**Hand-over after the customer visit: telepresence robot with a portrait screen as its head**

The customer runs offices and clinics on several sites. Specialists want to call in, drive to a colleague and talk face to face. We expect 500 robots a year. It is a premium product: looks and trust come before cost.

**Picture and call**
- Life-size face: picture at least 170 x 300 mm, its middle 1.1 to 1.5 m above the floor.
- Colleagues stand (eyes at 1.6 m) or sit (1.2 m), about 2 m away.
- Quiet enough to talk while it moves.

**Size and mass**
- Floor space at most 500 x 400 mm; at most 25 kg.

**Driving, indoors**
- At least 0.8 m/s.
- Ramps of 1:12 and thresholds of 12.7 mm, the accessibility limits. Some thresholds are square-edged.
- It finds its own way round people and furniture, and never drives off a stair, forwards or backwards.

**Safety**
- A 20 N push backwards at the top of the screen, on a level floor, must not tip it, and the top may give 6 mm at most.
- A stop control 0.8 to 1.1 m up. From full speed it stops within 0.5 m on the level, and the call stays on.
- Without power it stays put on a ramp, yet staff can wheel it away, even with a flat battery.

**Power**
- 25.2 V battery, 4 hours at 55 W on average, changed on site without taking the housing off.
- It must fit the customer's dock: two sprung pins, 3 mm across, 46 mm apart and 84 mm above the floor, 29.4 V, 4 A. The dock's infrared beam is central, 50 mm up. The robot may arrive 15 mm off to either side.

**Our means**
General machine and sheet-metal shop with assembly and electronics benches. Regular suppliers cover castings, extrusions, printed parts, plastics, rubber, coatings, circuit boards and catalogue parts.

## Design

## What tips it, and what stops it

x runs forward from the axle, z up from the floor. The mass budget is 24 kg; the sizes below add up to about 23.7 kg (232 N), with the centre of mass about 61 mm behind the axle and 271 mm up. These are estimates, to be weighed.

- **Push:** 20 N at 1.48 m makes 29.6 N m. The rear supports must stand at least 29.6 / 232 = 128 mm behind the centre of mass.
- **Ramp:** 232 N x sin 4.8° = 19 N.
- **Braking:** the rear lifts at 232 x 61 / 271 = 52 N, so the brakes must stay well below that.

## Layout

| Choice | Taken | Alternative, and why it loses |
|---|---|---|
| Rear support | Two 100 mm omni wheels, 229 mm behind the axle | 100 mm swivel casters with 30 mm trail sweep a 160 mm circle. With the tail 60 mm longer, at the 500 mm limit, their contact still swings to 235 mm after backing: hardly any gain. 50 mm ones fit, but fail on the threshold (below). |
| Motor place | Inboard of the chassis wall | Motor, brake and encoder are 75 mm deep. In the wheels, on the same chassis, the width is 2 x (128 + 8 + 75) = 422 mm, over the limit. |
| Transmission | Direct drive | A geared motor is smaller, but its teeth are heard in the call and it is harder to wheel by hand. |
| Mast | Aluminium box 60 x 40 x 2 inside plastic covers | A load-bearing ABS box of 140 x 57 x 3 is 4.5 times softer and sways nearly 10 mm. |
| Screen angle | Fixed, 9° back | A tilt drive adds mass at 1.29 m. From 2 m, standing eyes are atan(314 / 2000) = 9° above the picture's middle, and seated eyes are 11 to 12° off square. |

The lean also puts the head about 100 mm behind the axle, between tyres and casters. The casters give 229 - 61 = 168 mm of lever. A 1.7 kg steel block between the motors, a 1.5 kg nose weight ahead of the mast's feet and 1.1 kg of plates under the tail add load where it steadies the robot.

## Getting over a square threshold

The tyres are 175 mm in diameter. With them on the edge, each motor gives 3.2 N m (142 N x 45.4 mm / 2), and the rubber needs a friction of 0.61.

The casters then carry 77 N and need 0.89 x 77 = 69 N of pull: 69 x 0.0875 / 2 = 3.0 N m a motor, at a friction of 69 / 155 = 0.45. A 50 mm caster would need 136 N and a friction of 0.88, which no tyre here can count on.

Two small rollers under the nose hang 14 mm clear. As drawn, they pass the threshold with only 1.3 mm to spare, and catch the robot if it pitches 7° forward. Tyres that sink under load and wear take from this gap: it is to be measured on the loaded robot, and the rollers set higher if too little is left.

Backwards, the motors are held to 34 N so that they don't tip the robot, but the casters need 0.89 x 62 = 55 N. So it cannot back over a square threshold; the customer is still to be asked whether turning round first will do.

## Each drive wheel

The motor is a bought frameless outer-rotor type, 80 x 20 mm, 3 N m rated and 6 N m peak. It covers the 3.2 N m for a moment. Rated torque gives 2 x 3 / 0.0875 = 69 N against 19 N on the ramp. At 100 rpm the robot does 0.92 m/s.

The 12 mm axle runs in two 6001 bearings, 34 mm apart between centres. A tyre carries about 85 N, 24 mm outside the outer bearing, which therefore sees 85 x 58 / 34 = 145 N, a small part of its rating. A wave washer lets the inner bearing float and preloads both.

The wheel sits on a 10 mm hexagon under one screw, so a wheel with a worn tyre is changed without opening the motor.

A spring-applied brake of 1.5 N m sits in each motor cover. Together they hold 2 x 1.5 / 0.0875 = 34 N: above the ramp's 19 N and below the 52 N that tips it.

## A mast that must not sway

Strength is no issue: 26.7 N m above the feet gives less than 10 MPa in the spine's net section. Stiffness decides. The spine alone lets the screen's top move 2.2 mm (20 N, 0.97 m free length, 0.36 m overhang, EI = 7.1 kN m²). With feet, tray and head I estimate about 5 mm. That leaves out the rubber of tyres and casters: each 0.1 mm of their give adds 0.1 x 1480 / 229 = 0.65 mm, so 0.15 mm uses up what is left. It is to be worked out before release; the tyres may have to be harder or thinner.

Two bent steel feet clamp the spine between chassis floor and electronics deck. Four M6 bolts pass through crush sleeves, and two dowels 80 mm apart set the lean. A milled block carries the 6 mm head plate behind the panel.

## Seeing furniture, stairs and the dock

A lidar on the nose scans 227 mm up. A depth camera below it sees from 7° below level to 79° above, and two ultrasonic sensors watch the front corners.

Two narrow-beam sensors in the head's underside watch the floor 0.58 m ahead of the axle. Stopping takes 0.92² / (2 x 34 / 23.7) = 0.30 m, or about 0.37 m with the delay, so 0.21 m is left. One at the tail looks 75 mm behind the casters, so backing is limited to 0.25 m/s.

The charging contacts are 40 mm wide: 20 - 1.5 = 18.5 mm of error either way.

## Materials and processes at 500 a year

| Pieces | Material | Process, and what it asks |
|---|---|---|
| Chassis tray, mast feet, caster plate, battery door | Mild steel S235 | Laser, brake where bent, powder; no tooling |
| Battery strap, small brackets | Steel DC01 | Laser, brake, zinc or powder |
| Electronics deck, head plate | Aluminium 5052-H32 | Laser; small holes drilled |
| Mast spine | Aluminium 6063-T6 | Sawn box section, drilled in a jig |
| Stator carrier, rotor hub; head mount | Aluminium 6061-T6 | Turned, seats concentric; milled |
| Axles, bearing spacers, caster axle | Stainless steel 303 | Turned; axles also milled |
| Wheels | PA6-GF30 on brass C360 inserts | Overmoulded |
| Tyres | Natural rubber | Moulded, stretched on and bonded |
| Base shell, skirts, wheel wells, mast covers and cap, stop pod | ABS | Injection moulded; draft, even walls |
| Head shells, motor covers; light strips | PC-ABS; PC | Injection moulded |
| Charging contacts | Brass C260 | Laser, nickel |
| Ballast, nose weight, trim weights | Mild steel S235 | Sawn; laser; zinc |

Fourteen moulds are much for this volume. Most of them buy curved visible surfaces with bosses and ribs inside, which vacuum-formed sheet cannot give. The hidden frame is sheet and bar, so it can change without a tool.

Motors, brakes, bearings, casters, battery, computer, panel and sensors are bought.

## Cables, assembly and service

Supply and USB-C leave the head through its hollow mount, come out of the spine's sides and run down in clips. Couplers under the head let it come off. The battery lead has a loop, so that the pack can be lowered before it is unplugged. For this the robot is laid on its back in a cradle that is to come with it: two blocks of firm foam, one cut to the mast and one to the casters.

The order is: drives on the bench; drives, casters and ballast into the tray; tail plate with computer; battery strap with the reserve pack; spine, nose weight and deck; test of the base; skirts; base shell lowered over the spine; wheels; front mast cover; head; rear cover and cap; battery from below.

The stop button has two contacts. One cuts the drive supply; the other drops the brakes and disables the bridges. The computer stays on. A second button, while held, lifts the brakes straight from the battery. The controller shuts down with a tenth of the charge left for this. In a long store that charge leaks away too, so a reserve pack of eight lithium cells stands by on the battery's strap, joined through a diode. A second diode, in the battery's own lead to the button, keeps the pack from draining into a flat battery. Its 24 V and 1.5 Ah hold off both brakes, 10 W together, for 3 hours. It is changed in the workshop, with the base shell off.

## Check against the brief

| Target | Verdict |
|---|---|
| Picture 170 x 300, middle at 1.1 to 1.5 m | Met: 194 x 345, at 1.29 m |
| 500 x 400 mm | Met: about 440 x 342 |
| 25 kg | About 23.7 kg estimated; to be weighed |
| 0.8 m/s | Met: 0.92 on the level |
| Ramp 1:12 | Met: 69 N against 19 |
| Square 12.7 mm threshold | Forwards to be tested: torque suffices, but the tyres need a friction of 0.61, and the nose rollers have 1.3 mm at most. Backwards it cannot, with 34 N against 55: open until the customer says whether turning round first will do |
| Finding its way; quiet | Missed behind: the mast hides what lies there from the lidar, so the tail needs two ultrasonic sensors; the rest is to be tested |
| Stairs | Missed behind: there is only one sensor, in the middle, and each tail corner needs one too; ahead 0.21 m is spare, to be tested |
| 20 N push | 39.0 N m against 29.6, or 32.9 at 20 kg; to be tested once the centre of mass is measured |
| 6 mm sway | Open: about 5 mm estimated without the give of tyres and casters, which is to be added; then to be tested |
| Stop control at 0.8 to 1.1 m | Met: about 0.95 m |
| Stop in 0.5 m | 0.37 m worked out; to be tested |
| Holds on a ramp; wheeled when flat | Brakes met, 34 N against 19; release to be tested, from the battery and from the reserve pack alone |
| 4 hours at 55 W | Met with a new pack: 0.9 x 292 / 55 = 4.8 h; below 84% of its capacity it must be replaced |
| Battery change | Door met: four screws, in the floor. The robot is laid down for it in a cradle that isn't in the model yet; open until that is built and tried |
| Dock | Contacts met: 18.5 mm against 15, and 84 mm up. Charging at 29.4 V and 4 A, and homing with the receiver 50 mm up, are to be tested |
| Cost | Not costed |

**Weak spots**
- A sideways push at the screen's top lifts a wheel at about 232 x 0.134 / 1.48 = 21 N. Without the nose weight it would be 216 x 0.131 / 1.48 = 19 N. A robot that turns out lighter than 22.5 kg falls below 20 N again.
- Going down a 1:12 ramp, the brakes have only 34 - 19 = 15 N left. From full speed, stopping would take almost 0.7 m before any delay. The controller feels the slope with its inertial sensor and holds the robot to 0.6 m/s downhill: 0.6² / (2 x 15 / 23.7) = 0.28 m, to be tested.
- The push margin shrinks on a ramp. Nose up on 1:12 it tips at 232 x 0.145 / 1.48 = 22.7 N; without the nose weight it would be 19.7 N, and below 20.8 kg it falls short again. This push and the sideways one are to be tested.

**To do next**

The model that follows lacks the four further tail sensors, and this holds up its release. To be worked out are places for them clear of the casters and the shell's screw posts, their aim and openings, their leads, and four more plugs on the drive board. The give of tyres and casters must also be added to the sway before release.

Before the first delivery the downhill limit is to be programmed and tested, and the cradle built and tried.

design.py (build123d, millimetres) builds the pieces and their assembly, and ends with product, the parts list, where each made piece names the folder of its shop programs. Its other words: bodies: what moves as one, the first standing still; joins: how the copies of a body hold; joints: a tree, each at 0 in the pose drawn; rolls: how it runs on the floor; cables: drawn only; order: each copy with the way it comes from, and how far; show: about six seconds of the product at work; along: threaded on before the wire is fixed; yearly: how many are made in a year; spec: the ratings, loads, sizes and flows of such a product; drives: what moves each axis; tolerances: datums, sizes and fits that matter, by piece. Part 1 of 4:

FILE: design.py
"""Telepresence robot: two driven wheels, two omni casters, a leaning mast and a portrait display.

x forward, y to the left, z up, origin on the floor under the axle.
Mast pieces are built in the mast's frame: X square to the mast, Z along it.
"""
import math
from functools import cache

from build123d import *


WALL = 3  # base and mast mouldings
SEAM = 0.4  # shadow gap between mouldings
DRAFT, SHUT_OFF = 1, 3  # degrees: on walls, and where steel shuts on steel
EDGE = 0.3  # lead-in of small bores

# Wheels
AXLE_Z, TYRE_R, TYRE_W, HALF_WIDTH, ARCH_R = 87.5, 87.5, 34, 170, 91
SPOKE_ANGLE = 10

# Base in plan: z, tail, nose, half width, fullness of tail and of nose
SHELL_ROWS = [(66, 290, 151, 170.5, 5, 4.4, 0), (104, 283.5, 148, 170, 5, 4.15, 0), (135, 276, 138, 167.5, 4.8, 3.6, 0), (180, 266, 119, 162, 4.6, 3.2, 0), (215, 257, 106, 156, 4.6, 3.2, 0.5), (240, 250, 96, 149, 4.6, 3.2, 1), (252, 246, 91, 145, 4.6, 3.2, 1.2)]
SKIRT_ROWS = [(20, 287, 130, 168, 5, 3.1, 0), (55, 288, 142, 169, 5, 3.7, 0), (85, 289, 148, 170, 5, 4.05, 0), (124, 290, 149, 170.8, 5, 4.1, 0)]
SKIRT_Z, SKIRT_LIP, NECK_Z = 29, 5, 240
NECK_BLEND, PEDESTAL_BLEND, DECK_BLEND = 10, 8, 4
BELT_LINE = [(-300, 77), (-250, 79), (-185, 85), (-95, 100), (0, 109), (60, 109), (86, 110), (104, 113), (120, 108), (138, 101), (160, 93)]  # seam between shell and skirts
DECK_LINE = [(-300, 133), (-255, 137), (-220, 145), (-181, 159), (-157, 170), (-134, 184.5), (-118, 200), (-108, 216), (-101, 240), (-99, 256)]
NOSE_LINES = {  # at each y, from the mast to the front
    0: [(-24, 226), (28, 211), (75, 183), (113, 144), (162, 76)],
    60: [(-24, 234), (26, 210), (72, 179), (111, 145), (162, 84)],
    120: [(-24, 246), (17, 205), (62, 172), (108, 146), (162, 114)],
    180: [(-24, 254), (5, 200), (50, 169), (104, 151), (162, 140)],
}
LIDAR_X, LIDAR_Z, LIDAR_D = 75, 212, 73
PEDESTAL_LINE = [(37.5, LIDAR_Z), (43.5, 180), (47.5, 150), (49.5, 110)]  # radius, z

# Mast, square to its lean. At each z: rear crease, front crease, edge of the front face
LEAN = 9
MAST_ROWS = [(190, -72, 34, 57, 165, 2, 58), (240, -58, 34, 58, 151, 1.6, 56), (283, -40, 33, 58.5, 139, 1.7, 54), (328, -12, 33, 59, 127, 1.8, 52), (374, 10, 35, 59.5, 116, 1.8, 50), (460, 30, 42, 60.5, 101, 1.6, 46),
             (555, 38, 49, 61.5, 89, 2, 43), (640, 38.5, 53, 62, 81, 3, 40), (790, 39, 57, 63, 71, 5, 35), (930, 40, 59, 63.5, 64, 7, 32), (1190, 42, 61, 64.5, 55, 9, 28)]
MAST_BACK = [(-66, 232), (-62, 253), (-53, 292), (-46, 316), (-29, 357), (-11, 409), (1, 462), (8, 525), (9.5, 590)]  # the rear face; it runs on straight
MAST_FRONT, MAST_TOP, TOP_TILT, CAP_H = 66, 1157, 3, 13

SIDE_SCREWS = [(26, 1114), (29.5, 858), (20, 578), (14.5, 505), (-9, 393)]
SIDE_SINK = 6.9  # for ISO 10642 M3
GRIP_W, GRIP_TOP, GRIP_FLOOR, GRIP_SLOPE = 82, 350, 6, 36  # scoop in the rear cover: its floor starts here under its top edge
GRIP_LIP = -19  # its roof ends here, and the fingers hook up behind it
POD_N, POD_S, POD, POD_WALL = 25, 926, (29, 68, 39), 2.4  # the stop button stands upright on a pod on the left flank, so that a slap goes down the mast
POD_KNEE, POD_SLOPE, POD_SCREWS, POD_LEAD = 6, 48, [(0, -2), (0, 22)], (0, -15)
STOP_OUT, STOP_D, STOP_HEAD = 24, 16, 30
RELEASE_S = 780  # the button that lifts the brakes, under the pod
GRIP_SCREWS = [(y, s) for y in (-55, 55) for s in (326, 362)]
CAP_SCREW_X = 18

# Spine
SPINE_W, SPINE_D, SPINE_WALL, SPINE_R, SPINE_BACK, SPINE_FROM, SPINE_TO = 60, 40, 2, 3, 15, 36, 1146
SPINE_FRONT, SPINE_MID = SPINE_BACK + SPINE_D, SPINE_BACK + SPINE_D / 2
COVER_BOSSES = (480, 740, 1030)
CRADLES = (300, 430, 600, 700, 900, 1075)
MOUNT_S, MOUNT_SIDE, MOUNT_PITCH, HARNESS_D = 1117, 50, 34, 24
HARNESS_N, COUPLER_S, COUPLER = 38, 1020, (30, 13, 8)  # the head's two leads run down the spine's sides, each from a coupler under the head
HARNESS_CLIPS, SIGNAL_N, SIGNAL_CLIPS, SIGNAL_PLUG_S = (860, 650, 450), 27, (820, 560, 340), 975  # behind them run the buttons' leads on the left, and the cliff sensors' on the right

# Head: X across, Y up the mast
HEAD_W, HEAD_L, HEAD_T, HEAD_R, HEAD_WALL = 280, 420, 47, 20, 2.8
HEAD_BEVEL, HEAD_BROW, HEAD_CHIN, FACE_R = 15, 11, 3, 9  # the face stands in by so much at the sides, the top and the bottom
HEAD_BACK, HEAD_MID, HEAD_SEAM, TOWER_Z = 73, 1290, 6, 26
STRIP_Y, STRIP_Z, STRIP_L, STRIP_W, STRIP_POSTS = 82, 16, 166, 7.5, 150
GRILLE_Y, GRILLE_L, GRILLE_W, GRILLE_T, GRILLE_HOLE, GRILLE_PITCH, GRILLE_SLANT = 3, 372, 13, 0.6, 2, 4, 7
PANEL_W, PANEL_L, PANEL_T, PANEL_Y = 212, 360, 5.5, -6  # 15.6 inch, 16:9
GLASS_W, GLASS_L, GLASS_T, TAPE_T, TOUCH_TAIL_X = 220, 364, 1.1, 0.5, -28
SCREEN = (PANEL_W - 16, PANEL_L - 14)
PLATE_T, FOAM_T, FOAM_FITTED = 6, 6, 4  # foam pads are squeezed by a third
PANEL_Z = HEAD_T - HEAD_WALL - PANEL_T
PLATE_Z = PANEL_Z - FOAM_FITTED - PLATE_T
MOUNT_Y = MOUNT_S - HEAD_MID
MOUNT_L = HEAD_BACK + PLATE_Z - SPINE_FRONT
BACK_SCREWS = [(side * x, y) for side in (-1, 1) for x, y in ((120, -188), (128, -128), (128, -14), (120, 188))]
PLATE_SCREWS = [(x, y) for x in (-114, 114) for y in (-155, -14, 150)]
CAMERA_Y, CAMERA_PITCH, MIC_X, MIC_PITCH, ANTENNA_X = 185, 30, 66, 62, 88
SPEAKER_Y, SPEAKER, SOUND_SLOT = -72, (84, 15, 20), (22, 6)
MIC_PORTS, MIC_PORT_D, MIC_H = (-21, -7, 7, 21), 2.5, 5
CONTROLLER_Y, CONTROLLER_HOLES = -55, (92, 57)
FLOOR_CAMERA, FLOOR_CAMERA_D = (-109, 15), 12.2
CHIN_AT, CHIN_TILT, CHIN_SPLAY = (78, -156), 22, 5  # two cliff sensors look out of the head's underside, 59 degrees down, at the floor 575 ahead of each tyre
CHIN_T, CHIN_FOOT, CHIN_SEAT, CHIN_HOLES = 1.5, 20, 19, 15
CHIN_SENSOR, CHIN_LENSES, CHIN_PORT = (26, 13, 14), 13, 10

# Chassis
SHEET, FLOOR_Z, CHEEK_Y, FLANGE_Y = 2.5, 32, 128, 110
FLOOR_TOP, DECK_Z, TAIL_Z, PLATE = FLOOR_Z + SHEET, 144, 69, 3
CASTER_X, CASTER_Y, CASTER_R, CASTER_W, CASTER_ROOM = -229, 82.5, 50, 38, 43  # omni wheels, as far back and out as the skirt covers them; they climb a square 12.7 threshold
CASTER_ROLLER_D, CASTER_ROLLERS, CASTER_SLEEVE = 19, 9, (18, 40)
CASTER_AXLE_D, CASTER_CHAMFER, CASTER_THREAD, SET_COLLAR = 12, 0.5, (6, 14), (22, 12)  # collars to DIN 705 A
TRAY_END, TAIL_FLANGE = -241, (-216, -168)
FOOT_X, FOOT_L, FOOT_FLANGE = 21.5, 64, 25
FOOT_BOLTS = [(FOOT_X + dx, (FLOOR_TOP + DECK_Z) / 2 + dz) for dz in (29, -29) for dx in (-7, 7)]
FOOT_DOWELS, DOWEL = [(FOOT_X, (FLOOR_TOP + DECK_Z) / 2 + dz) for dz in (40, -40)], (6, 70)  # they set the mast's lean
FOOT_SCREWS = [(FOOT_X + dx, y) for y in (-46, 46) for dx in (-10, 10)]
DECK_SCREWS = [(x, y) for x in (-36, 28) for y in (-118, 118)]
TAIL_SCREWS = [(x, y) for x in (-206, -178) for y in (-118, 118)]
REAR_SKIRT_SCREWS = [(-271, -18.5), (-271, 18.5), *((x, y) for x in (-160, -85) for y in (-114, 114))]
FRONT_SKIRT_SCREWS = [(116, 0), (79, -90), (79, 90)]
SHELL_POSTS = [(-252, -122, 110), (-252, 122, 110), (86, -117, 128), (86, 117, 128)]  # x, y, and where skirt and shell meet
BATTERY, BATTERY_X, BATTERY_Z, STRAP_T, STRAP_W = (98, 144, 72), -109, FLOOR_Z + FOAM_FITTED, 1.5, 60
STRAP_SCREWS = [(BATTERY_X + dx, y) for dx in (-18, 18) for y in (-87, 87)]
DOOR_SCREWS = [(BATTERY_X + dx, y) for dx in (-40, 40) for y in (-84, 84)]
BATTERY_SOCKET = (39, 50)
STRAP_TOP = BATTERY_Z + BATTERY[2] + STRAP_T
RESERVE, RESERVE_Y = (35, 70, 36), -15  # this pack on the strap lifts the brakes when the battery is flat
COMPUTER, COMPUTER_X, VESA, SOCKETS = (112, 115, 34), -218, 75, [(40, 30), (40, 17)]  # the sockets lie ahead of the casters
FAN_X, FAN_HOLES, DUCT = -190, 32, 42
WEIGHT_T, WEIGHTS, WEIGHT_HOLE, WEIGHT_SCREWS = 10, 3, 5.5, [(-201, -42), (-201, 42)]  # 1 kg under the tail keeps it down in braking
BALLAST, BALLAST_X, BALLAST_PITCH, BALLAST_THREAD = (40, 92, 60), -34, 56, 12  # 1.7 kg between the motors loads the tyres and steadies it against a hand
NOSE_WEIGHT, NOSE_WEIGHT_X, NOSE_WEIGHT_PITCH = (23, 140, 60), 67.5, 90  # 1.5 kg more ahead of the mast's feet, against a hand from the side or on a ramp
ROLLER_X, ROLLER_Y, ROLLER_Z, ROLLER_R, ROLLER_HOLES = 113, 48, 22, 8, 29  # the nose rollers clear a 12.7 threshold, and catch it at 7 degrees of pitch
CLIFF_TAB_X, CLIFF_BEND, CLIFF_ALONG = -238, 45, 24  # root and bend of the tail's tab, and the cliff sensor's place along it
CLIFF, CLIFF_PITCH, TAB_W = (18, 11, 8), 26, 16
BOARD, BOARD_HOLES, BOARD_AT, BOARD_T, STANDOFF = (96, 84), (88, 76), (-4, 82), 1.6, 9
BOARD_Z = DECK_Z + PLATE + STANDOFF
CLINCH_HOLE = {3: 4.2, 4: 5.4, 5: 6.4}  # for self-clinching nuts and standoffs, by thread

# Nose
BUTTON_X, BUTTON_Z, BUTTON_D = -257, 135.5, 12
PLINTH_W, PLINTH_Z, PLINTH_SCREWS = 62, 211, [(38, -22), (38, 22)]
WINDOW_AT, WINDOW_TILT, WINDOW_SIZE, WINDOW_T = (128, 0, 120), 54, (12, 66), 2
DIMPLE_AT, DIMPLE_AIM, DIMPLE_SLANT, DIMPLE_SIZE = (128, 123, 117), 40, 19, (54, 13)
SONAR_Y, SONAR_Z, SONAR_SLOT = 128, 73, (30, 16)
WEB_X, WEB_T, TONGUE_W, TONGUE_KNEE = 108, 2, 56, 17  # sensor bracket
DEPTH_CAMERA, DEPTH_DOWN, DEPTH_HOLES, DEPTH_EYES = (16, 56, 15), 3, 40, 18  # square to the window, it sees from 7 degrees down to 79 up
GASKET_T, GASKET_FITTED = 3, 2
BRACKET_SCREWS = [(96, -62), (96, 62)]
CONTACT, CONTACT_AT, CONTACT_STUDS = (12, 40, 1.5), (144.2, 23, 84), 28  # side by side in a pocket of the front skirt, 3 behind the nose; the dock's pins are sprung
CONTACT_WALL, STUD_D, LUG_T = 2.4, 3, 0.8
BEACON_Z, LIDAR_HOLES = 50, 32

# Drive
MOTOR_SCREWS = [(x, y) for x in (-24, 24) for y in (-36, 36)]
WELL_SCREWS, WELL_T, WELL_DEPTH = [(-54, 20), (54, 20)], 2, 21.5
AXLE_D, BEARING_D, BEARING_W, BEARING_Z = 12, 28, 8, (-5, 29)  # 6001
BEARING_SEAT, AXLE_SEAT, HUB_SEAT = BEARING_D + 0.01, AXLE_D + 0.005, AXLE_D - 0.025  # the middles of H7, k6 and f7
WAVE_GAP = 1.5  # the inner bearing floats in its seat, on a wave washer that is 3 high when free
FLANGE_D, FLANGE_T, PILOT_D = 96, 8, 36
STATOR_D, STATOR_BORE, STATOR_Z, STACK, AIR_GAP, SLOTS, POLES = 80, 38, 17, 20, 0.5, 24, 28
RING_D, RING_BORE, RING_FROM, RING_TO = 92, 87, 15, 48
SPIGOT_D, RING_SEAT = STATOR_BORE - 0.04, RING_BORE - 0.04  # room for retaining compound
HUB_FROM, HUB_TO, NUT_Z, AXLE_END = 37, 50, 63, 70  # seat and key guide the rotor before its magnets reach the stator
KEY, KEY_L, KEY_Z = 4, 22, 49.5  # DIN 6885 A
BRAKE_D, BRAKE_L, BRAKE_SQUARE, BRAKE_HOLES, BRAKE_LEAD = 60, 15, 20, (24, 3, 30), (-10, 22)
WHEEL_GAP, WHEEL_SEAT, INSERT_D, HEXAGON = HALF_WIDTH - TYRE_W - CHEEK_Y, 20, 18, 10
FLATS, FLATS_L = HEXAGON - 0.05, WHEEL_SEAT - 0.5  # the axle ends short of the insert's face, so that the screw clamps metal on metal
COVER_FROM, COVER_TO, COVER_WALL, COVER_ANGLES, LEAD_ANGLE, LEAD_Z, LEAD_D = 1, 68.5, 2, (90, 210, 330), 45, FLANGE_T + 2.3, 4.6
COVER_FLOOR = COVER_TO - COVER_WALL
ENCODER_Z, ENCODER_SIZE, ENCODER_HOLES = AXLE_END + 3.5, (36, 34), [(-13.5, 0), (13.5, 0)]
RIM_R, RIM_WALL, WEB_Z, HUB_R, SPOKE_W = 66.5, 3.5, 13, 26, 16.5


# ---- Surfaces that several mouldings share

MAST = Location((0, 0, 0), (0, -LEAN, 0))
SIN, COS = math.sin(math.radians(LEAN)), math.cos(math.radians(LEAN))
UP, DOWN = (Align.CENTER, Align.CENTER, Align.MIN), (Align.CENTER, Align.CENTER, Align.MAX)
HEAD = MAST * Location(Plane((HEAD_BACK, 0, HEAD_MID), x_dir=(0, 1, 0), z_dir=(1, 0, 0)))
SIDES = (-1, 1)  # right, left
DRIVES = [Location(Plane((0, side * CHEEK_Y, AXLE_Z), x_dir=(side, 0, 0), z_dir=(0, -side, 0))) for side in SIDES]


def tan(degrees):
    return math.tan(math.radians(degrees))


def row_at(rows, z):
    """The row at z, on curves that pass through the given rows and never overshoot them."""
    rates = [[(v - u) / (b[0] - a[0]) for u, v in zip(a, b)] for a, b in zip(rows, rows[1:])]
    slopes = [rates[0], *([2 * p * q / (p + q) if p * q > 0 else 0 for p, q in zip(a, b)] for a, b in zip(rates, rates[1:])), rates[-1]]
    k = min(max(sum(r[0] <= z for r in rows) - 1, 0), len(rows) - 2)
    h = rows[k + 1][0] - rows[k][0]
    t = (z - rows[k][0]) / h
    return [(1 + 2 * t) * (1 - t) ** 2 * a + t * (1 - t) ** 2 * h * p + t * t * (3 - 2 * t) * b + t * t * (t - 1) * h * q for a, b, p, q in zip(rows[k], rows[k + 1], slopes[k], slopes[k + 1])]


def steps(first, last, count):
    return [first + (last - first) * k / (count - 1) for k in range(count)]


def side_curve(points, inset=0, y=0, count=24, tangents=None):
    """A spline through (x, z) points at y, moved by inset to the right of its direction."""
    line = Edge.make_spline([Vector(x, y, z) for x, z in points], tangents)
    moved = [line @ t + Vector((line % t).Z, 0, -(line % t).X) * inset for t in steps(0, 1, count)]
    return Edge.make_spline(moved, parameters=list(range(count)))


def closed(curve, *corners):
    """The face that a side curve closes with straight lines through further (x, z) corners."""
    y = (curve @ 0).Y
    path = [curve @ 1, *(Vector(x, y, z) for x, z in corners), curve @ 0]
    return Face(Wire([curve, *(Edge.make_line(a, b) for a, b in zip(path, path[1:]))]))


def across(curve, *corners, width=600):
    """That face drawn out to both sides."""
    return Solid.extrude(closed(curve, *corners).moved(Location((0, -width / 2, 0))), (0, width, 0))


def plan(rows, z, inset):
    """The base's outline at z: two superellipse halves, tail and nose, that meet in the wheel arches."""
    row, above = row_at(rows, z), row_at(rows, z + 1)
    tail, nose, half = (row[i] - inset * math.hypot(1, above[i] - row[i]) for i in (1, 2, 3))
    halves = []
    for way, length, n in ((-1, tail, row[4]), (1, nose, row[5])):
        points = []
        for turn in steps(-math.pi / 2, math.pi / 2, 19):
            c, s = abs(math.cos(turn)), math.sin(turn)
            r = (c ** n + abs(s) ** n) ** (-1 / n)
            x = way * r * c * length
            points.append(Vector(x, way * r * s * (half - x * tan(row[6])), z))
        pace = length * math.pi / 18
        halves.append(Edge.make_spline(points, [Vector(way, tan(row[6]), 0) * pace, Vector(-way, tan(row[6]), 0) * pace], parameters=list(range(19)), scale=False))
    return Wire(halves)


def wall_loft(rows, inset):
    return Solid.make_loft([plan(rows, z, inset) for z in steps(rows[0][0], rows[-1][0], 6)])


def inset_polygon(points, inset):
    """An anticlockwise polygon with each side moved inward."""
    out = []
    for a, b, c in zip(points[-1:] + points[:-1], points, points[1:] + points[:1]):
        u, v = (Vector(b) - Vector(a)).normalized(), (Vector(c) - Vector(b)).normalized()
        out.append(Vector(b) + Vector(-u.Y - v.Y, u.X + v.X) * (inset / (1 + u.dot(v))))
    return out


def mast_corners(z, inset=0, rear=None):
    """Corners of the mast's level section at z, from the rear right round the front; the flanks run on past the rear face."""
    _, crease, shoulder, edge, half, fall, flat = row_at(MAST_ROWS, z)
    rear = crease - 60 if rear is None else rear
    right = [(rear, -half - (crease - rear) * tan(DRAFT)), (crease, -half), (shoulder, fall - half), (edge, -flat)]
    outline = [*right, (MAST_FRONT, 0), *((n, -y) for n, y in right[::-1])]
    return [Vector((p.X - z * SIN) / COS, p.Y, z) for p in inset_polygon(outline, inset)]


def crowned(p):
    """The section through those nine corners: flat facets and an arched front."""
    lines = [Edge.make_line(p[k], p[(k + 1) % 9]) for k in (0, 1, 2, 5, 6, 7, 8)]
    return Wire([*lines[:3], Edge.make_three_point_arc(*p[3:6]), *lines[3:]])


@cache
def mast_body(inset=0):
    return Solid.make_loft([MAST.inverse() * crowned(mast_corners(z, inset)) for z in steps(MAST_ROWS[0][0], MAST_ROWS[-1][0], 34)])


@cache
def behind_mast(inset=0):
    """All that lies behind the mast's rear face."""
    curve = side_curve(MAST_BACK, inset, tangents=[(0.2, 0, 1), (0, 0, 1)])
    return across(curve, ((curve @ 1).X, 1300), (-200, 1300), (-200, 150), ((curve @ 0).X, 150))


TOP = Location((MAST_BACK[-1][0], 0, MAST_TOP), (0, -TOP_TILT, 0))  # the cap's seat


@cache
def mast_length(short=0):
    """The space between the base shell's neck and the cap."""
    over_neck = MAST.inverse() * Solid.make_box(900, 700, 1300, Plane((-500, -350, NECK_Z + short)))
    return over_neck.cut(TOP * Solid.make_box(1000, 800, 600, Plane((-500, -400, -short))))


@cache
def nose_body(inset=0):
    lines = sorted((side * y, line) for y, line in NOSE_LINES.items() for side in ((1, -1) if y else (1,)))
    curves = [side_curve(line, inset, y, 12) for y, line in lines]
    return Solid.make_loft([closed(c, ((c @ 1).X, 40), ((c @ 0).X, 40)).outer_wire() for c in curves])


@cache
def neck_body(inset=0):
    """The mast's front facets, carried down into the nose."""
    sections = []
    for z in (150, 260):
        p = [a + (b - a) * ((z - NECK_Z) / 10) for a, b in zip(mast_corners(NECK_Z, inset), mast_corners(NECK_Z + 10, inset))]
        right, left = (p[a] + (p[b] - p[a]) * ((200 - abs(p[a].Y)) / abs(p[b].Y - p[a].Y)) for a, b in ((3, 2), (5, 6)))
        path = [p[5], left, Vector(-320, 200, z), Vector(-320, -200, z), right, p[3]]
        sections.append(Wire([Edge.make_three_point_arc(*p[3:6]), *(Edge.make_line(a, b) for a, b in zip(path, path[1:]))]))
    return Solid.make_loft(sections, ruled=True)


def pedestal(inset):
    flank = Edge.make_spline([Vector(LIDAR_X - r + inset, 0, min(z, LIDAR_Z - inset)) for r, z in PEDESTAL_LINE])
    return Solid.revolve(closed(flank, (LIDAR_X, (flank @ 1).Z), (LIDAR_X, (flank @ 0).Z)), 360, Axis((LIDAR_X, 0, 0), (0, 0, 1)))


@cache
def base_body(inset=0):
    """The white base as a solid: flanks, scooped tail deck, neck, nose and lidar pedestal."""
    with BuildPart() as nose:
        add(nose_body(inset))
        add(neck_body(inset))
        fillet([e for e in nose.edges(Select.NEW) if e.center().X > NOSE_LINES[0][0][0] + 10 and abs(e.center().Y) < HALF_WIDTH], NECK_BLEND + inset)
    with BuildPart() as front:
        add(across(Edge.make_line((170, 0, 270), (-45, 0, 270)), (-45, 152), (-10, 152), (-10, 50), (170, 50), width=356))
        add(nose.part, mode=Mode.SUBTRACT)
    with BuildPart() as body:
        add(wall_loft(SHELL_ROWS, inset))
        add([front.part, across(side_curve(DECK_LINE, inset), (-99, 280), (-310, 280))], mode=Mode.SUBTRACT)
        fillet(min(body.edges(), key=lambda e: e.distance_to((BUTTON_X, 0, BUTTON_Z))), DECK_BLEND - inset)
        add(pedestal(inset))
        fillet(body.edges(Select.NEW).filter_by(GeomType.BSPLINE).filter_by(lambda e: e.bounding_box().size.Y > 1), PEDESTAL_BLEND + inset)
        with BuildSketch(Plane.XY.offset(PLINTH_Z - inset)):
            with Locations((44, 0)):
                RectangleRounded(48, PLINTH_W - 2 * inset, 5 - inset)
        extrude(amount=-24, taper=-3)
        split(bisect_by=Plane.XY.offset(NECK_Z - inset), keep=Keep.BOTTOM)
    return body.part


@cache
def skirt_body(inset=0):
    return wall_loft(SKIRT_ROWS, inset).split(Plane.XY.offset(SKIRT_Z + inset), Keep.TOP)


@cache
def below_belt(rise=0):
    return across(side_curve(BELT_LINE, -rise, count=48), (300, 98 + rise), (300, -60), (-400, -60), (-400, 77 + rise))


def arch(radius=ARCH_R):
    return Solid.make_cylinder(radius, 700, Plane((0, -350, AXLE_Z), x_dir=(0, 0, -1), z_dir=(0, 1, 0)))


# ---- Features that recur


def spot(at, way=(0, 0, 1), x_dir=None):
    """A place for a screw or hole; way points out of the work."""
    return Location(Plane(at, x_dir=x_dir, z_dir=way))


def spots(points, z, way=1):
    return [spot((p[0], p[1], z), (0, 0, way)) for p in points]


def grid(width, length, x=0, y=0):
    return [(x + a * width / 2, y + b * length / 2) for a in SIDES for b in SIDES]


def holes(places, d, depth, above=0):
    with Locations(*(p * Pos(0, 0, above) for p in places)):
        Cylinder(d / 2, depth + above, align=DOWN, mode=Mode.SUBTRACT)


def countersinks(places, head_d, above=1):
    with Locations(*(p * Pos(0, 0, above) for p in places)):
        Cone(0, head_d / 2 + above, head_d / 2 + above, align=DOWN, mode=Mode.SUBTRACT)


def posts(places, d, length, mode=Mode.ADD, draft=0.5):
    """Drafted bosses, d across at their tips, growing away from each place."""
    with Locations(*places):
        Cone(d / 2 + length * tan(draft), d / 2, length, align=DOWN, mode=mode)


def folded(plane, points, thickness, length, radius=None):
    """Sheet of one section: its middle line runs through the points, and it is drawn out from the plane."""
    with BuildPart() as sheet:
        with BuildSketch(plane):
            with BuildLine():
                FilletPolyline(points, radius=(radius or thickness) + thickness / 2)
            trace(line_width=thickness)
        extrude(amount=length)
    return sheet.part


def turned(profile):
    """A solid of revolution about Z from (radius, z) corners."""
    with BuildPart() as body:
        with BuildSketch(Plane.XZ):
            with BuildLine():
                Polyline(profile, close=True)
            make_face()
        revolve(axis=Axis.Z)
    return body.part


# ---- Base mouldings

WINDOW = Location(WINDOW_AT, (0, WINDOW_TILT, 0))
DIMPLES = [Location(Plane((DIMPLE_AT[0], side * DIMPLE_AT[1], DIMPLE_AT[2]), x_dir=(0, 0, 1), z_dir=(1, side * tan(DIMPLE_AIM), 0))) * Rot(0, 0, 90 + side * DIMPLE_SLANT) for side in SIDES]
LIDAR_SCREWS = grid(LIDAR_HOLES, LIDAR_HOLES)
POST_TIPS = [spot(p, (0, 0, -1)) for p in SHELL_POSTS]
# The tail's cliff sensor looks along Z from its tab, at the floor 75 behind the casters
TAB_ROOT = Location((CLIFF_TAB_X, 0, FLOOR_Z + SHEET / 2), (0, 0, 180))
TAIL_CLIFF = TAB_ROOT * Rot(0, -CLIFF_BEND, 0) * Pos(CLIFF_ALONG, 0, -SHEET / 2) * Rot(180, 0, 0)
POCKET_FLOOR = Location((CONTACT_AT[0], 0, CONTACT_AT[2]), (0, 90 + DRAFT, 0))  # of the charging contacts; Z points outward
CONTACTS = [POCKET_FLOOR * Pos(0, side * CONTACT_AT[1], 0) * Rot(0, 0, 90 - 90 * side) for side in SIDES]
CONTACT_HOLES = [(0, side * CONTACT_STUDS / 2) for side in SIDES]
STUDS = [c * Pos(*p) for c in CONTACTS for p in CONTACT_HOLES]
POCKET_DROP = 3  # the pocket runs on below the contacts, so that the wall stays even
CONTACT_POCKET = (CONTACT[0] + 1 + 2 * POCKET_DROP, 2 * CONTACT_AT[1] + CONTACT[1] + 1)


def dimple_tool(place, length=50):
    # The recess in the nose's corner is half a wall deep and its sides run along x
    with BuildSketch(Plane(Pos(-20, 0, 0) * place)) as outline:
        SlotOverall(*DIMPLE_SIZE)
    return Solid.extrude(outline.sketch.face(), (length, 0, 0)).cut(wall_loft(SHELL_ROWS, WALL / 2))


def neck_opening():
    with BuildPart() as tool:
        with BuildSketch(Plane.XY.offset(NECK_Z + 1)):
            Polygon((-90, -136), (-11, -136), (21, -46), (21, 46), (-11, 136), (-90, 136), align=None)
            fillet(vertices(), 6)
        extrude(amount=-WALL - 1.5, taper=3)
    return tool.part


def make_base_shell():
    with BuildPart() as land:  # flat seat for the nose window
        with BuildSketch(Plane.XY.offset(100)):
            with Locations((WINDOW_AT[0] + 2.5, 0)):
                RectangleRounded(WINDOW_SIZE[0] + 7, WINDOW_SIZE[1] + 14, 2)
        extrude(amount=40, taper=-DRAFT)
        split(bisect_by=Plane(WINDOW), keep=Keep.TOP)
    with BuildPart() as rebate:  # where the wall curves in across that seat
        with BuildSketch(WINDOW):
            add(pane_outline(0.8))
        extrude(amount=3, dir=(0, 0, -1))
    with BuildPart() as bosses:  # cored to the wall
        posts(POST_TIPS, 8.5, 36)
        posts([p * Pos(0, 0, -36) * Rot(0, 180, 0) for p in POST_TIPS], 2.8, 36, Mode.SUBTRACT, 0.6)
    with BuildPart() as room:
        add(base_body(WALL))
        add([land.part, bosses.part], mode=Mode.SUBTRACT)
        posts([spot((BUTTON_X, 0, BUTTON_Z - WALL), (0, 0, -1))], BUTTON_D + 10, 5, Mode.SUBTRACT, 3)
    with BuildPart() as shell:
        add(base_body())
        add([room.part, below_belt(SEAM), arch(), neck_opening()], mode=Mode.SUBTRACT)
        add([*map(dimple_tool, DIMPLES), window_tool(), rebate.part], mode=Mode.SUBTRACT)
        posts([spot((BUTTON_X, 0, BUTTON_Z), (0, 0, -1))], BUTTON_D + 4.5, 5, Mode.SUBTRACT, 3)
        holes([spot((BUTTON_X, 0, BUTTON_Z))], BUTTON_D + 0.3, WALL)
        holes(spots(PLINTH_SCREWS, PLINTH_Z) + spots([(LIDAR_X + x, y) for x, y in LIDAR_SCREWS], LIDAR_Z), 3.6, WALL)
        holes([spot((LIDAR_X, 0, LIDAR_Z))], 16, WALL)
    return shell.part


def window_tool():
    with BuildPart() as tool:
        with BuildSketch(Plane.XY.offset(102)):
            with Locations((WINDOW_AT[0] + 3, 0)):
                RectangleRounded(WINDOW_SIZE[0] - 2, WINDOW_SIZE[1] - 2, 1.5)
        extrude(amount=40, taper=-SHUT_OFF)
        split(bisect_by=Plane(WINDOW).offset(-0.5), keep=Keep.TOP)
    return tool.part


def pane_outline(play=0):
    with BuildSketch() as outline:
        with Locations((4.5, 0)):
            RectangleRounded(26 + 2 * play, WINDOW_SIZE[1] + 10 + 2 * play, 3 + play)
    return outline.sketch


def make_nose_window():
    with BuildPart() as pane:
        extrude(pane_outline(), amount=WINDOW_T)
    return pane.part


def arch_notch(r=ARCH_R):
    """The wheels' notch in the skirts: round below the axle, drafted above it."""
    x = r * math.cos(math.radians(SHUT_OFF))
    z, top = AXLE_Z - x * tan(SHUT_OFF), x + 60 * tan(SHUT_OFF)
    return across(Edge.make_three_point_arc((-x, 0, z), (0, 0, AXLE_Z - r), (x, 0, z)), (top, z + 60), (-top, z + 60))


def screw_wells(side, grow=0):
    """Hollow towers that carry the shell's screws down to the underside: their outsides, or with grow = -2.5 their insides."""
    return [Solid.make_cone(7.5 + grow + (z - 20) * tan(DRAFT), 7.5 + grow, z - 20 + grow, Plane((x, y, 20))) for x, y, z in SHELL_POSTS if x * side > 0]


def lipped_skirt():
    """The front skirt's outside: its leaning wall ends in an upright lip."""
    top = SKIRT_Z + SKIRT_LIP
    lip = Solid.make_loft([plan(SKIRT_ROWS, top, 0.7 + drop * tan(DRAFT)).moved(Pos(0, 0, -drop)) for drop in (SKIRT_LIP, 0)])
    return skirt_body().split(Plane.XY.offset(top), Keep.TOP).fuse(lip)


def skirt(side):
    """The tub behind (-1) or ahead of (1) the wheels."""
    with BuildPart() as tub:
        add(lipped_skirt() if side > 0 else skirt_body())
        add(skirt_body(WALL), mode=Mode.SUBTRACT)
        add(below_belt(), mode=Mode.INTERSECT)
        split(bisect_by=Plane.YZ, keep=Keep.TOP if side > 0 else Keep.BOTTOM)
        add([w.split(Plane.XY.offset(SKIRT_Z + 1), Keep.TOP) for w in screw_wells(side)])
        add([arch_notch().cut(*screw_wells(side, 1)), *screw_wells(side, -2.5)], mode=Mode.SUBTRACT)
        holes([spot(p) for p in SHELL_POSTS if p[0] * side > 0], 5, 3)
    return tub.part


def make_rear_skirt():
    with BuildPart() as tub:
        add(skirt(-1))
        with BuildSketch(Plane.XY.offset(SKIRT_Z)):  # open under the chassis floor
            with Locations((-150, 0)):
                RectangleRounded(224, 212, 44)
            with Locations((-90, 0)):
                Rectangle(120, 212)
            with Locations([(CASTER_X + 1, side * CASTER_Y) for side in SIDES]):
                RectangleRounded(2 * CASTER_R, CASTER_ROOM, 10)
            with Locations((-268, 0)):  # the tail's cliff sensor looks through here
                RectangleRounded(30, TAB_W, 3)
        extrude(amount=WALL, mode=Mode.SUBTRACT)
        holes(spots(REAR_SKIRT_SCREWS, FLOOR_Z), 4.8, WALL)
    return tub.part


def front_openings(length=60):
    """Sonar slots, the window for the docking beam, and the charging contacts' pocket with its holes, all along x."""
    with BuildPart() as tools:
        with BuildSketch(Plane.YZ.offset(WEB_X + 2)):
            with Locations([(side * SONAR_Y, SONAR_Z) for side in SIDES]):
                SlotOverall(*SONAR_SLOT, rotation=90)
            with Locations((0, BEACON_Z)):
                Circle(5)
        extrude(amount=length, taper=-0.6)
        with BuildSketch(POCKET_FLOOR), Locations((POCKET_DROP, 0)):
            RectangleRounded(*CONTACT_POCKET, 2)
        extrude(amount=length / 2, taper=-3)
        posts([spot(p.position - Vector(CONTACT_WALL + 0.5, 0, 0), (-1, 0, 0)) for p in STUDS], 3.4, 2 * CONTACT_WALL, draft=DRAFT)
    return tools.part


def contact_pad():
    """The wall that backs the contacts' pocket."""
    with BuildPart() as pad:
        with BuildSketch(Plane(POCKET_FLOOR * Pos(POCKET_DROP - CONTACT_POCKET[0] / 2 - CONTACT_WALL, 0, 0) * Rot(0, 90, 0))):
            with Locations((CONTACT_WALL, 0)):
                Rectangle(12, CONTACT_POCKET[1] + 2 * CONTACT_WALL, align=(Align.MAX, Align.CENTER))
        extrude(amount=34, taper=-DRAFT)
        split(bisect_by=Plane(POCKET_FLOOR).offset(-CONTACT_WALL), keep=Keep.TOP)
        add(skirt_body(WALL / 3), mode=Mode.INTERSECT)
    return pad.part


def make_front_skirt():
    with BuildPart() as tub:
        add([skirt(1), contact_pad()])
        add(front_openings(), mode=Mode.SUBTRACT)
        with BuildSketch(Plane.XY.offset(SKIRT_Z)):
            with Locations((75, 0)):
                RectangleRounded(60, 148, 8)
            with Locations([(ROLLER_X - 8, side * ROLLER_Y) for side in SIDES]):
                RectangleRounded(38, 42, 3)
        extrude(amount=WALL, mode=Mode.SUBTRACT)
        holes(spots(FRONT_SKIRT_SCREWS, FLOOR_Z), 4.8, WALL)
    return tub.part


WELL = Pos(0, 0, -SHEET) * Rot(0, 180, 0)  # on a drive; Z points outward
WELL_END = Plane((0, FLOOR_Z + 1 - AXLE_Z, 0), z_dir=(0, 1, -tan(SHUT_OFF)))


def make_wheel_well():
    inner, flare = ARCH_R - 0.7, WELL_DEPTH * tan(1.5)
    with BuildPart() as well:
        add(turned([(20, 0), (inner + WELL_T, 0), (inner + WELL_T + flare, WELL_DEPTH), (inner + flare, WELL_DEPTH), (inner, WELL_T), (20, WELL_T)]))
        split(bisect_by=WELL_END, keep=Keep.TOP)
        holes(spots(MOTOR_SCREWS, WELL_T), 9.5, WELL_T)
        holes(spots(WELL_SCREWS, WELL_T), 3.6, WELL_T)
        with BuildSketch(Plane.XY.offset(WELL_T)):  # the upright seam behind the spokes
            with Locations((33, 14)):
                Rectangle(1.2, 130)
        extrude(amount=-0.6, mode=Mode.SUBTRACT)
    return well.part


# ---- Wheels

WHEEL = Pos(0, 0, -WHEEL_GAP) * Rot(0, 180, 0) * Rot(0, 0, -SPOKE_ANGLE)  # on a drive; Z points outward


def rim_radius(z):
    return RIM_R - abs(z - WEB_Z) * tan(DRAFT)


def ring_rib(radius, z, height):
    lean = abs(height) * tan(DRAFT)
    return turned([(radius - 1, z), (radius + 1, z), (radius + 1 - lean, z + height), (radius - 1 + lean, z + height)])


def insert_profile():
    """A knurled sleeve with a groove that locks it in the wheel."""
    r, mid = INSERT_D / 2, WHEEL_SEAT / 2
    return [(r, 0), (r, mid - 1.5), (r - 1, mid - 1.5), (r - 1, mid + 1.5), (r, mid + 1.5), (r, WHEEL_SEAT)]


def make_wheel_insert():
    with BuildPart() as insert:
        add(turned([(0, 0), *insert_profile(), (0, WHEEL_SEAT)]))
        with BuildSketch():
            RegularPolygon(HEXAGON / 2, 6, major_radius=False)
        extrude(amount=WHEEL_SEAT, mode=Mode.SUBTRACT)
        Cone(AXLE_D / 2 + EDGE, HEXAGON / 2 - 0.5, AXLE_D / 2 + EDGE - HEXAGON / 2 + 0.5, align=UP, mode=Mode.SUBTRACT)
    return insert.part


def make_wheel():
    inner, back, face = RIM_R - RIM_WALL, WEB_Z - 1.5, WEB_Z + 1.5
    with BuildPart() as wheel:
        add(turned([(INSERT_D / 2 + 2.7, 0), (INSERT_D / 2 + 3, 19), (HUB_R - 3.3, 19), (HUB_R - 3, back), (inner - 0.3, back), (inner, 0), (rim_radius(0), 0), (RIM_R, WEB_Z), (rim_radius(TYRE_W), TYRE_W),
                    (inner + 0.3, TYRE_W), (inner - 0.3, face), (HUB_R, face), (HUB_R - 0.3, 22.5), (10.9, 22.5), (10.6, TYRE_W), (8.6, TYRE_W), (8.3, WHEEL_SEAT), *insert_profile()[::-1]]))
        with BuildSketch(Plane.XY.offset(back)):  # four windows
            Circle(53.3)
            Circle(35.7, mode=Mode.SUBTRACT)
            with PolarLocations(0, 2, 0, 180):
                Rectangle(120, SPOKE_W + 3, mode=Mode.SUBTRACT)
            fillet(vertices(), 5)
        extrude(amount=3, mode=Mode.SUBTRACT)
        add([ring_rib(r, face, 4) for r in (34.5, 54.5)])
        for z, height in ((face, 13), (back, -9)):  # three ribs on each spoke, outside and inside
            with BuildSketch(Plane.XY.offset(z)):
                with PolarLocations((HUB_R + inner) / 2 - 0.1, 4):
                    with GridLocations(0, SPOKE_W / 2 - 1, 1, 3):
                        Rectangle(inner - HUB_R + 3.4, 2)
            extrude(amount=height, taper=DRAFT)
        with BuildSketch(Plane.XY.offset(face)):  # short ribs to hub and rim
            for angle in (32, 58):
                with PolarLocations(29.8, 4, angle):
                    Rectangle(9.4, 1.6)
            for angle in (20, 37, 53, 70):
                with PolarLocations(59.3, 4, angle):
                    Rectangle(9.6, 1.6)
        extrude(amount=3.5, taper=DRAFT)
        bosses = [p * Pos(0, 0, 28) for p in PolarLocations(17.5, 3, 0, 270).locations]
        posts(bosses, 7, 6, draft=2)
        holes(bosses, 2.5, 9)
        holes([spot((0, -17.5, 22.5))], 2.5, 3.5)
    return wheel.part


def make_tyre():
    with BuildPart() as tyre:
        with BuildSketch(Plane.XZ) as section:
            with BuildLine():
                Polyline((TYRE_R, 0), (TYRE_R, TYRE_W), (rim_radius(TYRE_W), TYRE_W), (RIM_R, WEB_Z), (rim_radius(0), 0), close=True)
            make_face()
            fillet(section.vertices().group_by(Axis.X)[-1], 4)
        revolve(axis=Axis.Z)
    return tyre.part


# ---- Mast mouldings


def flank(n, s, side, inset=0):
    """A place on the mast's flank, behind its rear crease."""
    def point(n, s):
        _, crease, _, _, half, *_ = row_at(MAST_ROWS, n * SIN + s * COS)
        return Vector(n, side * (half + (crease - n) * tan(DRAFT) - inset), s)
    forward, upward = point(n + 1, s) - point(n - 1, s), point(n, s + 1) - point(n, s - 1)
    return spot(point(n, s), upward.cross(forward) * side, forward)


SIDE_SPOTS = [flank(n, s, side) for side in SIDES for n, s in SIDE_SCREWS]
LUG_SPOTS = [p * Pos(0, 0, -WALL * abs(p.z_axis.direction.Y) - 0.04) for p in SIDE_SPOTS]
BOSS_SPOTS = [spot((SPINE_FRONT, 0, s), (-1, 0, 0)) for s in COVER_BOSSES]
GRIP = Location(Plane((GRIP_FLOOR, 0, GRIP_TOP), x_dir=(0, 1, 0), z_dir=(-1, 0, tan(GRIP_SLOPE))))  # the scoop's floor; Y runs down it
POD_SPOT, RELEASE_SPOT = flank(POD_N, POD_S, 1, -0.05), flank(POD_N, RELEASE_S, 1)  # Y runs down the flank
STOP_SPOT = POD_SPOT * Pos(0, -POD[1] / 2, 0) * Rot(90 - DRAFT, 0, 0) * Pos(0, STOP_OUT, 0)
FLANK_HOLES = [(RELEASE_SPOT, BUTTON_D + 0.2), (POD_SPOT * Pos(*POD_LEAD), 8), *((POD_SPOT * Pos(*p), 3.4) for p in POD_SCREWS)]
GRIP_SPOTS = [spot((SPINE_BACK - SHEET, y, s), (1, 0, 0)) for y, s in GRIP_SCREWS]
CAP_SPOT = TOP * Pos(CAP_SCREW_X, 0, -2)
PIN_SPOT = spot((SPINE_BACK + 22, 0, COVER_BOSSES[1]), (1, 0, 0), (0, 1, 0))  # the rear cover's gate post, clear in an access hole of the spine
GATE_SPOT, GATE_D, GATE_STUB = spot((MAST_FRONT - WALL, 0, 670), (-1, 0, 0)), 4.5, 2  # the front cover is fed on its inner face, where a drill's point leaves a stub of the sprue


def make_mast_front(drilled=True):
    with BuildPart() as ribs:  # cradles round the spine
        with BuildSketch(Plane.YZ.offset(SPINE_FRONT - 12)):
            with Locations([(0, s) for s in CRADLES]):
                Rectangle(300, 1.5)
        extrude(amount=26, taper=-0.6)
        with BuildSketch(Plane.YZ.offset(SPINE_FRONT + 0.2)):
            Rectangle(SPINE_W + 0.6, 2600)
        extrude(amount=-14, taper=-2, mode=Mode.SUBTRACT)
    with BuildPart() as room:
        add(mast_body(WALL))
        add(ribs.part, mode=Mode.SUBTRACT)
        posts(BOSS_SPOTS, 10, 10, Mode.SUBTRACT, DRAFT)
    with BuildPart() as cover:
        add(mast_body())
        add([room.part, behind_mast()], mode=Mode.SUBTRACT)
        add(mast_length(SEAM), mode=Mode.INTERSECT)
        holes(BOSS_SPOTS, 5, 8)
        with BuildSketch(Plane.YZ.offset(SPINE_FRONT)):  # window for the head's mount
            with Locations((0, MOUNT_S)):
                RectangleRounded(MOUNT_SIDE + 1.2, MOUNT_SIDE + 1.2, 1)
        extrude(amount=14, taper=-DRAFT, mode=Mode.SUBTRACT)
        if drilled:
            holes(SIDE_SPOTS, 3.4, WALL + 0.5, 1)
            countersinks(SIDE_SPOTS, SIDE_SINK)
            for place, d in FLANK_HOLES:
                holes([place], d, WALL + 0.5, 1)
            add(GATE_SPOT * turned([(0, -1), (GATE_D / 2, -1), (GATE_D / 2, GATE_STUB + GATE_D / 2 * tan(31)), (0, GATE_STUB)]))
    return cover.part


def pod_body(inset=0):
    """Z = 0 lies on the flank; the button's seat is at -Y, and the other end slopes back to the mast."""
    width, length, depth = POD
    with BuildPart() as body:
        with BuildSketch():
            RectangleRounded(width - 2 * inset, length - 2 * inset, 3.5 - inset)
        extrude(amount=depth - inset, taper=DRAFT)
        split(bisect_by=Plane(Location((0, POD_KNEE, depth), (-POD_SLOPE, 0, 0))).offset(-inset), keep=Keep.BOTTOM)
        fillet([e for f in body.faces() if f.normal_at().Z > 0.5 for e in f.edges()], 3 - inset)
    return body.part


def make_stop_pod(drilled=True):
    with BuildPart() as room:
        add(pod_body(POD_WALL))
        posts(spots(POD_SCREWS, 0, -1), 10, POD[2], Mode.SUBTRACT)
    with BuildPart() as pod:
        add(pod_body())
        add(room.part, mode=Mode.SUBTRACT)
        posts(spots(POD_SCREWS, POD_WALL, -1), 6.4, POD[2], Mode.SUBTRACT)
        holes(spots(POD_SCREWS, POD_WALL), 3.4, POD_WALL)
        if drilled:
            holes([POD_SPOT.inverse() * STOP_SPOT], STOP_D + 0.2, POD_WALL + 0.5, 1)
    return pod.part


def scoop_sides(grow=0):
    with BuildPart() as pocket:
        with BuildSketch(Plane.YZ.offset(GRIP_FLOOR + 6)):
            with Locations((0, GRIP_TOP - 60)):
                RectangleRounded(GRIP_W - 6 + 2 * grow, 120 + 2 * grow, 14 + grow)
        extrude(amount=-90, taper=-3)
    return pocket.part


def scoop(grow=0):
    with BuildPart() as pocket:
        add(scoop_sides(grow))
        split(bisect_by=Plane(GRIP).offset(-grow), keep=Keep.TOP)
    return pocket.part


def finger_gap():
    """What is left out of the scoop's roof, behind its lip."""
    with BuildPart() as gap:
        with Locations((GRIP_LIP, 0, GRIP_TOP)):
            Box(40, GRIP_W + 10, 30, align=(Align.MIN, Align.CENTER, Align.CENTER))
        add(scoop_sides(), mode=Mode.SUBTRACT)
    return gap.part


def grip_wells(grow=0):
    """Towers that reach the grip plate: their insides, or with grow = 2 their outsides."""
    return [Solid.make_cone(3.3 + grow, 3.3 + grow + 70 * tan(0.5), 70, Plane((SPINE_BACK - SHEET - 2 + grow, y, s), z_dir=(-1, 0, 0))) for y, s in GRIP_SCREWS]

def make_mast_rear(drilled=True):
    with BuildPart() as fittings:  # all on the inner face
        add([scoop(WALL).cut(finger_gap()), *grip_wells(2)])
        for p in LUG_SPOTS:
            for x, thick, wide in ((5.5, 4, 10), (-30, 4 + 35.5 * tan(2), 12)):  # lug for a side screw
                with BuildSketch(Plane(p * Pos(x, 0, -thick / 2) * Rot(0, 90, 0))):
                    Rectangle(thick, wide)
            loft()
        with BuildSketch(Plane.YZ.offset(SPINE_BACK + 5)):  # ribs on both sides of the spine
            with Locations([(side * (SPINE_W / 2 + 1.3), 790) for side in SIDES]):
                Rectangle(1.5, 700)
        extrude(amount=-24, taper=-0.6)
        with BuildSketch(Plane.YZ.offset(SPINE_BACK - 0.2)):  # cross ribs that bear on it
            with Locations([(0, s) for s in (640, COVER_BOSSES[1], 920, 1060)]):
                Rectangle(SPINE_W + 2, 1.6)
        extrude(amount=-4, taper=-DRAFT)
        with BuildSketch(Plane(CAP_SPOT * Rot(0, TOP_TILT, 0) * Pos(6, 0, -2.1) * Rot(0, 90, 0))):  # tab for the cap's screw
            Rectangle(4, 14)
        extrude(amount=-26, taper=-DRAFT)
        add(behind_mast(WALL / 2), mode=Mode.SUBTRACT)
    with BuildPart() as cover:
        add(behind_mast(WALL))
        add(behind_mast(), mode=Mode.SUBTRACT)
        add(mast_body(WALL + 0.2), mode=Mode.INTERSECT)
        add(fittings.part)
        add([scoop(), *grip_wells()], mode=Mode.SUBTRACT)
        add(mast_length(2 * SEAM), mode=Mode.INTERSECT)
        posts([PIN_SPOT], 4, 25.5, draft=DRAFT)
        holes(GRIP_SPOTS, 3.6, 2)
        if drilled:
            holes(LUG_SPOTS, 4, 5, 0.5)
            holes([CAP_SPOT], 4, 5)
    return cover.part


def cap_body(inset=0):
    """The mast's top section, chamfered all round."""
    back, corners = MAST_BACK[-1][0], []
    for k in range(9):
        z = MAST_TOP * COS
        for _ in range(3):
            p = (TOP.inverse() * MAST.inverse() * Pos(mast_corners(z, 0, back)[k])).position
            z -= p.Z
        corners.append((p.X, p.Y))
    slope, low = 10 / CAP_H, -1 if inset else 0
    return Solid.make_loft([crowned([Vector(p.X, p.Y, z) for p in inset_polygon(corners, z * slope + inset * math.hypot(1, slope))]) for z in (low, CAP_H - inset)], ruled=True)


CAP_PINS = [spot((26, side * 46.5, -4), (0, 0, -1)) for side in SIDES]


def make_mast_cap():
    seat = spot((CAP_SCREW_X, 0, -2), (0, 0, -1))
    with BuildPart() as bosses:
        posts([seat * Pos(0, 0, 1)], 10, CAP_H + 2, draft=DRAFT)
        split(bisect_by=Plane(Pos(seat.position) * Rot(0, TOP_TILT + DRAFT, 0)), keep=Keep.TOP)
        posts(CAP_PINS, 3.5, 4.5)
    with BuildPart() as room:
        add(cap_body(2.5))
        posts(CAP_PINS, 3.5, CAP_H + 4, Mode.SUBTRACT)
    with BuildPart() as cap:
        add(cap_body())
        add(room.part, mode=Mode.SUBTRACT)
        add(bosses.part)
        posts([seat * Pos(0, 0, -2.5)], 6.2, CAP_H, Mode.SUBTRACT, DRAFT)
        holes([seat], 3.4, 3, 1)
    return cap.part


# ---- Head mouldings


def head_outline(z, inset=0):
    """Width, length and corner radius at z; both shells lean in from their seam."""
    inset += abs(z - HEAD_SEAM) * tan(DRAFT)
    return HEAD_W - 2 * inset, HEAD_L - 2 * inset, HEAD_R - inset


def wall_spot(side, y, z):
    """A place on the head's side wall; X runs up the head."""
    return spot((side * head_outline(z)[0] / 2, y, z), (side, 0, tan(DRAFT)), (0, 1, 0))


@cache
def bezel_body(inset=0):
    knee = HEAD_T - HEAD_BEVEL - inset * tan(22.5)
    side, brow, chin = (b + inset * (math.hypot(1, b / HEAD_BEVEL) - b / HEAD_BEVEL - 1) for b in (HEAD_BEVEL, HEAD_BROW, HEAD_CHIN))
    width, length, _ = head_outline(knee, inset)
    with BuildPart() as body:
        for z in (HEAD_SEAM, knee):
            with BuildSketch(Plane.XY.offset(z)):
                RectangleRounded(*head_outline(z, inset))
        with BuildSketch(Plane.XY.offset(HEAD_T - inset)), Locations((0, (chin - brow) / 2)):
            RectangleRounded(width - 2 * side, length - brow - chin, FACE_R - inset / 2)
        loft(ruled=True)
    return body.part


BEVELS = [spot((side * (head_outline(HEAD_T - HEAD_BEVEL)[0] - HEAD_BEVEL) / 2, GRILLE_Y, HEAD_T - HEAD_BEVEL / 2), (side, 0, 1), (0, 1, 0)) for side in SIDES]
GRILLES = [p * Rot(0, 0, 90 - 90 * side) for side, p in zip(SIDES, BEVELS)]  # Y points toward the face
SPEAKERS = [p * Pos(SPEAKER_Y - GRILLE_Y, 0, -HEAD_WALL) for p in BEVELS]
STRIPS = [wall_spot(side, STRIP_Y, STRIP_Z) for side in SIDES]
CAMERA_SCREWS = [(side * CAMERA_PITCH / 2, CAMERA_Y) for side in SIDES] + [(MIC_X + side * MIC_PITCH / 2, CAMERA_Y) for side in SIDES]
CAMERA_Z = HEAD_T - HEAD_WALL - MIC_H
FLOOR_CAMERA_SPOT = spot((FLOOR_CAMERA[0], -head_outline(FLOOR_CAMERA[1])[1] / 2, FLOOR_CAMERA[1]), (0, -1, tan(DRAFT)), (0, tan(DRAFT), 1))
CHIN_FEET = [Location((side * CHIN_AT[0], CHIN_AT[1], PLATE_Z), (0, 0, side * CHIN_SPLAY)) for side in SIDES]  # on the head plate's back
CHIN_SPOT = Location((0, -CHIN_FOOT, -CHIN_T / 2), (90 - CHIN_TILT, 0, 0)) * Pos(0, -CHIN_SEAT, CHIN_T / 2)  # on such a foot; the sensor looks along Z
CHIN_SCREWS = [(side * CHIN_HOLES / 2, 0) for side in SIDES]
CHIN_EYES = [(side * CHIN_LENSES / 2, 0) for side in SIDES]


def chin_port(eye):
    """Where the beam of a lens passes the head's lower wall."""
    wall = Plane(FLOOR_CAMERA_SPOT)
    middle = Axis(eye.position, Plane(eye).z_dir).intersect(wall.offset(-HEAD_WALL / 2))
    return spot(middle + wall.z_dir * HEAD_WALL / 2, wall.z_dir)


CHIN_PORTS = [chin_port(foot * CHIN_SPOT * Pos(*p)) for foot in CHIN_FEET for p in CHIN_EYES]  # one for each lens, so that the wall keeps the flash from the receiver


def strip_tool(place, length=4):
    with BuildPart() as tool:
        with BuildSketch(Plane(place).offset(-HEAD_WALL - 0.5)):
            SlotOverall(STRIP_L + 0.8, STRIP_W + 0.4)
        extrude(amount=length, taper=-2)
    return tool.part


def grille_outline(play=0):
    """Both ends slant, so that it is longest beside the face."""
    x, y = GRILLE_L / 2 + 1.4 * play, GRILLE_W / 2 + play
    with BuildSketch() as outline:
        Polygon((GRILLE_SLANT - x, -y), (x - GRILLE_SLANT, -y), (x, y), (-x, y), align=None)
        fillet(outline.vertices(), 1.5 + play / 2)
    return outline.sketch


def grille_seat(place):
    """A shallow bed in the bevel whose walls run along the pull."""
    with BuildSketch(Plane(place).offset(-GRILLE_T - 0.1)) as bed:
        add(grille_outline(0.9))
    return Solid.extrude(bed.sketch.face(), (0, 0, 3))


def make_head_bezel(drilled=True):
    inside = HEAD_T - HEAD_WALL
    with BuildPart() as bosses:  # cored to the wall
        posts(spots(BACK_SCREWS, TOWER_Z, -1), 7.6, HEAD_T - TOWER_Z)
        posts(spots(BACK_SCREWS, HEAD_T), 3.3, HEAD_T - TOWER_Z, Mode.SUBTRACT, 0.9)
    with BuildPart() as room:
        add(rounded_bezel(HEAD_WALL))
        add(bosses.part, mode=Mode.SUBTRACT)
        posts(spots(PLATE_SCREWS, PLATE_Z + PLATE_T, -1), 7.6, 12, Mode.SUBTRACT)
        posts(spots(CAMERA_SCREWS, CAMERA_Z, -1), 5, 6, Mode.SUBTRACT)
        with BuildSketch(Plane.XY.offset(inside - 4)):  # fence that locates the panel
            with Locations([(side * (PANEL_W / 2 + 1.1), y) for side in SIDES for y in (-100, 90)]):
                Rectangle(1.4, 40)
            with Locations([(x, PANEL_Y + side * (PANEL_L / 2 + 1.1)) for side in SIDES for x in (-60, 60)]):
                Rectangle(40, 1.4)
        extrude(amount=5, taper=-DRAFT, mode=Mode.SUBTRACT)
    with BuildPart() as bezel:
        add(rounded_bezel())
        add([room.part, *map(strip_tool, STRIPS), *map(grille_seat, GRILLES)], mode=Mode.SUBTRACT)
        with Locations((0, PANEL_Y, HEAD_T)):
            Box(*SCREEN, HEAD_WALL, align=DOWN, mode=Mode.SUBTRACT)
            Box(GLASS_W + 0.8, GLASS_L + 0.8, GLASS_T + TAPE_T, align=DOWN, mode=Mode.SUBTRACT)
        with Locations((TOUCH_TAIL_X, PANEL_Y + GLASS_L / 2 - 5, HEAD_T)):  # notch for the touch glass's tail
            Box(16, 10.8, HEAD_WALL, align=DOWN, mode=Mode.SUBTRACT)
        with BuildSketch(Plane.XY.offset(HEAD_T - HEAD_BEVEL)):  # sound slots under the grilles
            with Locations([(p.position.X, SPEAKER_Y + dy) for p in BEVELS for dy in (-26, 0, 26)]):
                SlotOverall(*SOUND_SLOT, rotation=90)
        extrude(amount=HEAD_BEVEL, taper=-DRAFT, mode=Mode.SUBTRACT)
        holes(spots(BACK_SCREWS, TOWER_Z, -1), 4, 5)
        holes(spots(PLATE_SCREWS, PLATE_Z + PLATE_T, -1), 4, inside - PLATE_Z - PLATE_T)
        holes(spots(CAMERA_SCREWS, CAMERA_Z, -1), 1.75, 5.8)
        holes([spot((0, CAMERA_Y, HEAD_T))], 8.4, HEAD_WALL)
        holes(spots([(MIC_X + dx, CAMERA_Y) for dx in MIC_PORTS], HEAD_T), MIC_PORT_D, HEAD_WALL)
        if drilled:
            holes([FLOOR_CAMERA_SPOT], FLOOR_CAMERA_D, HEAD_WALL + 0.5, 0.5)
            holes(CHIN_PORTS, CHIN_PORT, HEAD_WALL + 0.5, 0.5)
    return bezel.part


@cache
def rounded_bezel(inset=0):
    with BuildPart() as body:
        add(bezel_body(inset))
        fillet([e for e in body.edges() if e.bounding_box().size.Z < 0.01 and e.center().Z > HEAD_SEAM + 1], 6 - inset)
    return body.part


def back_body(inset=0):
    with BuildPart() as body:
        with BuildSketch(Plane.XY.offset(HEAD_SEAM)):
            RectangleRounded(*head_outline(HEAD_SEAM, inset))
        extrude(amount=inset - HEAD_SEAM, taper=DRAFT)
        fillet(body.faces().sort_by(Axis.Z)[0].edges(), 5 - inset)
    return body.part
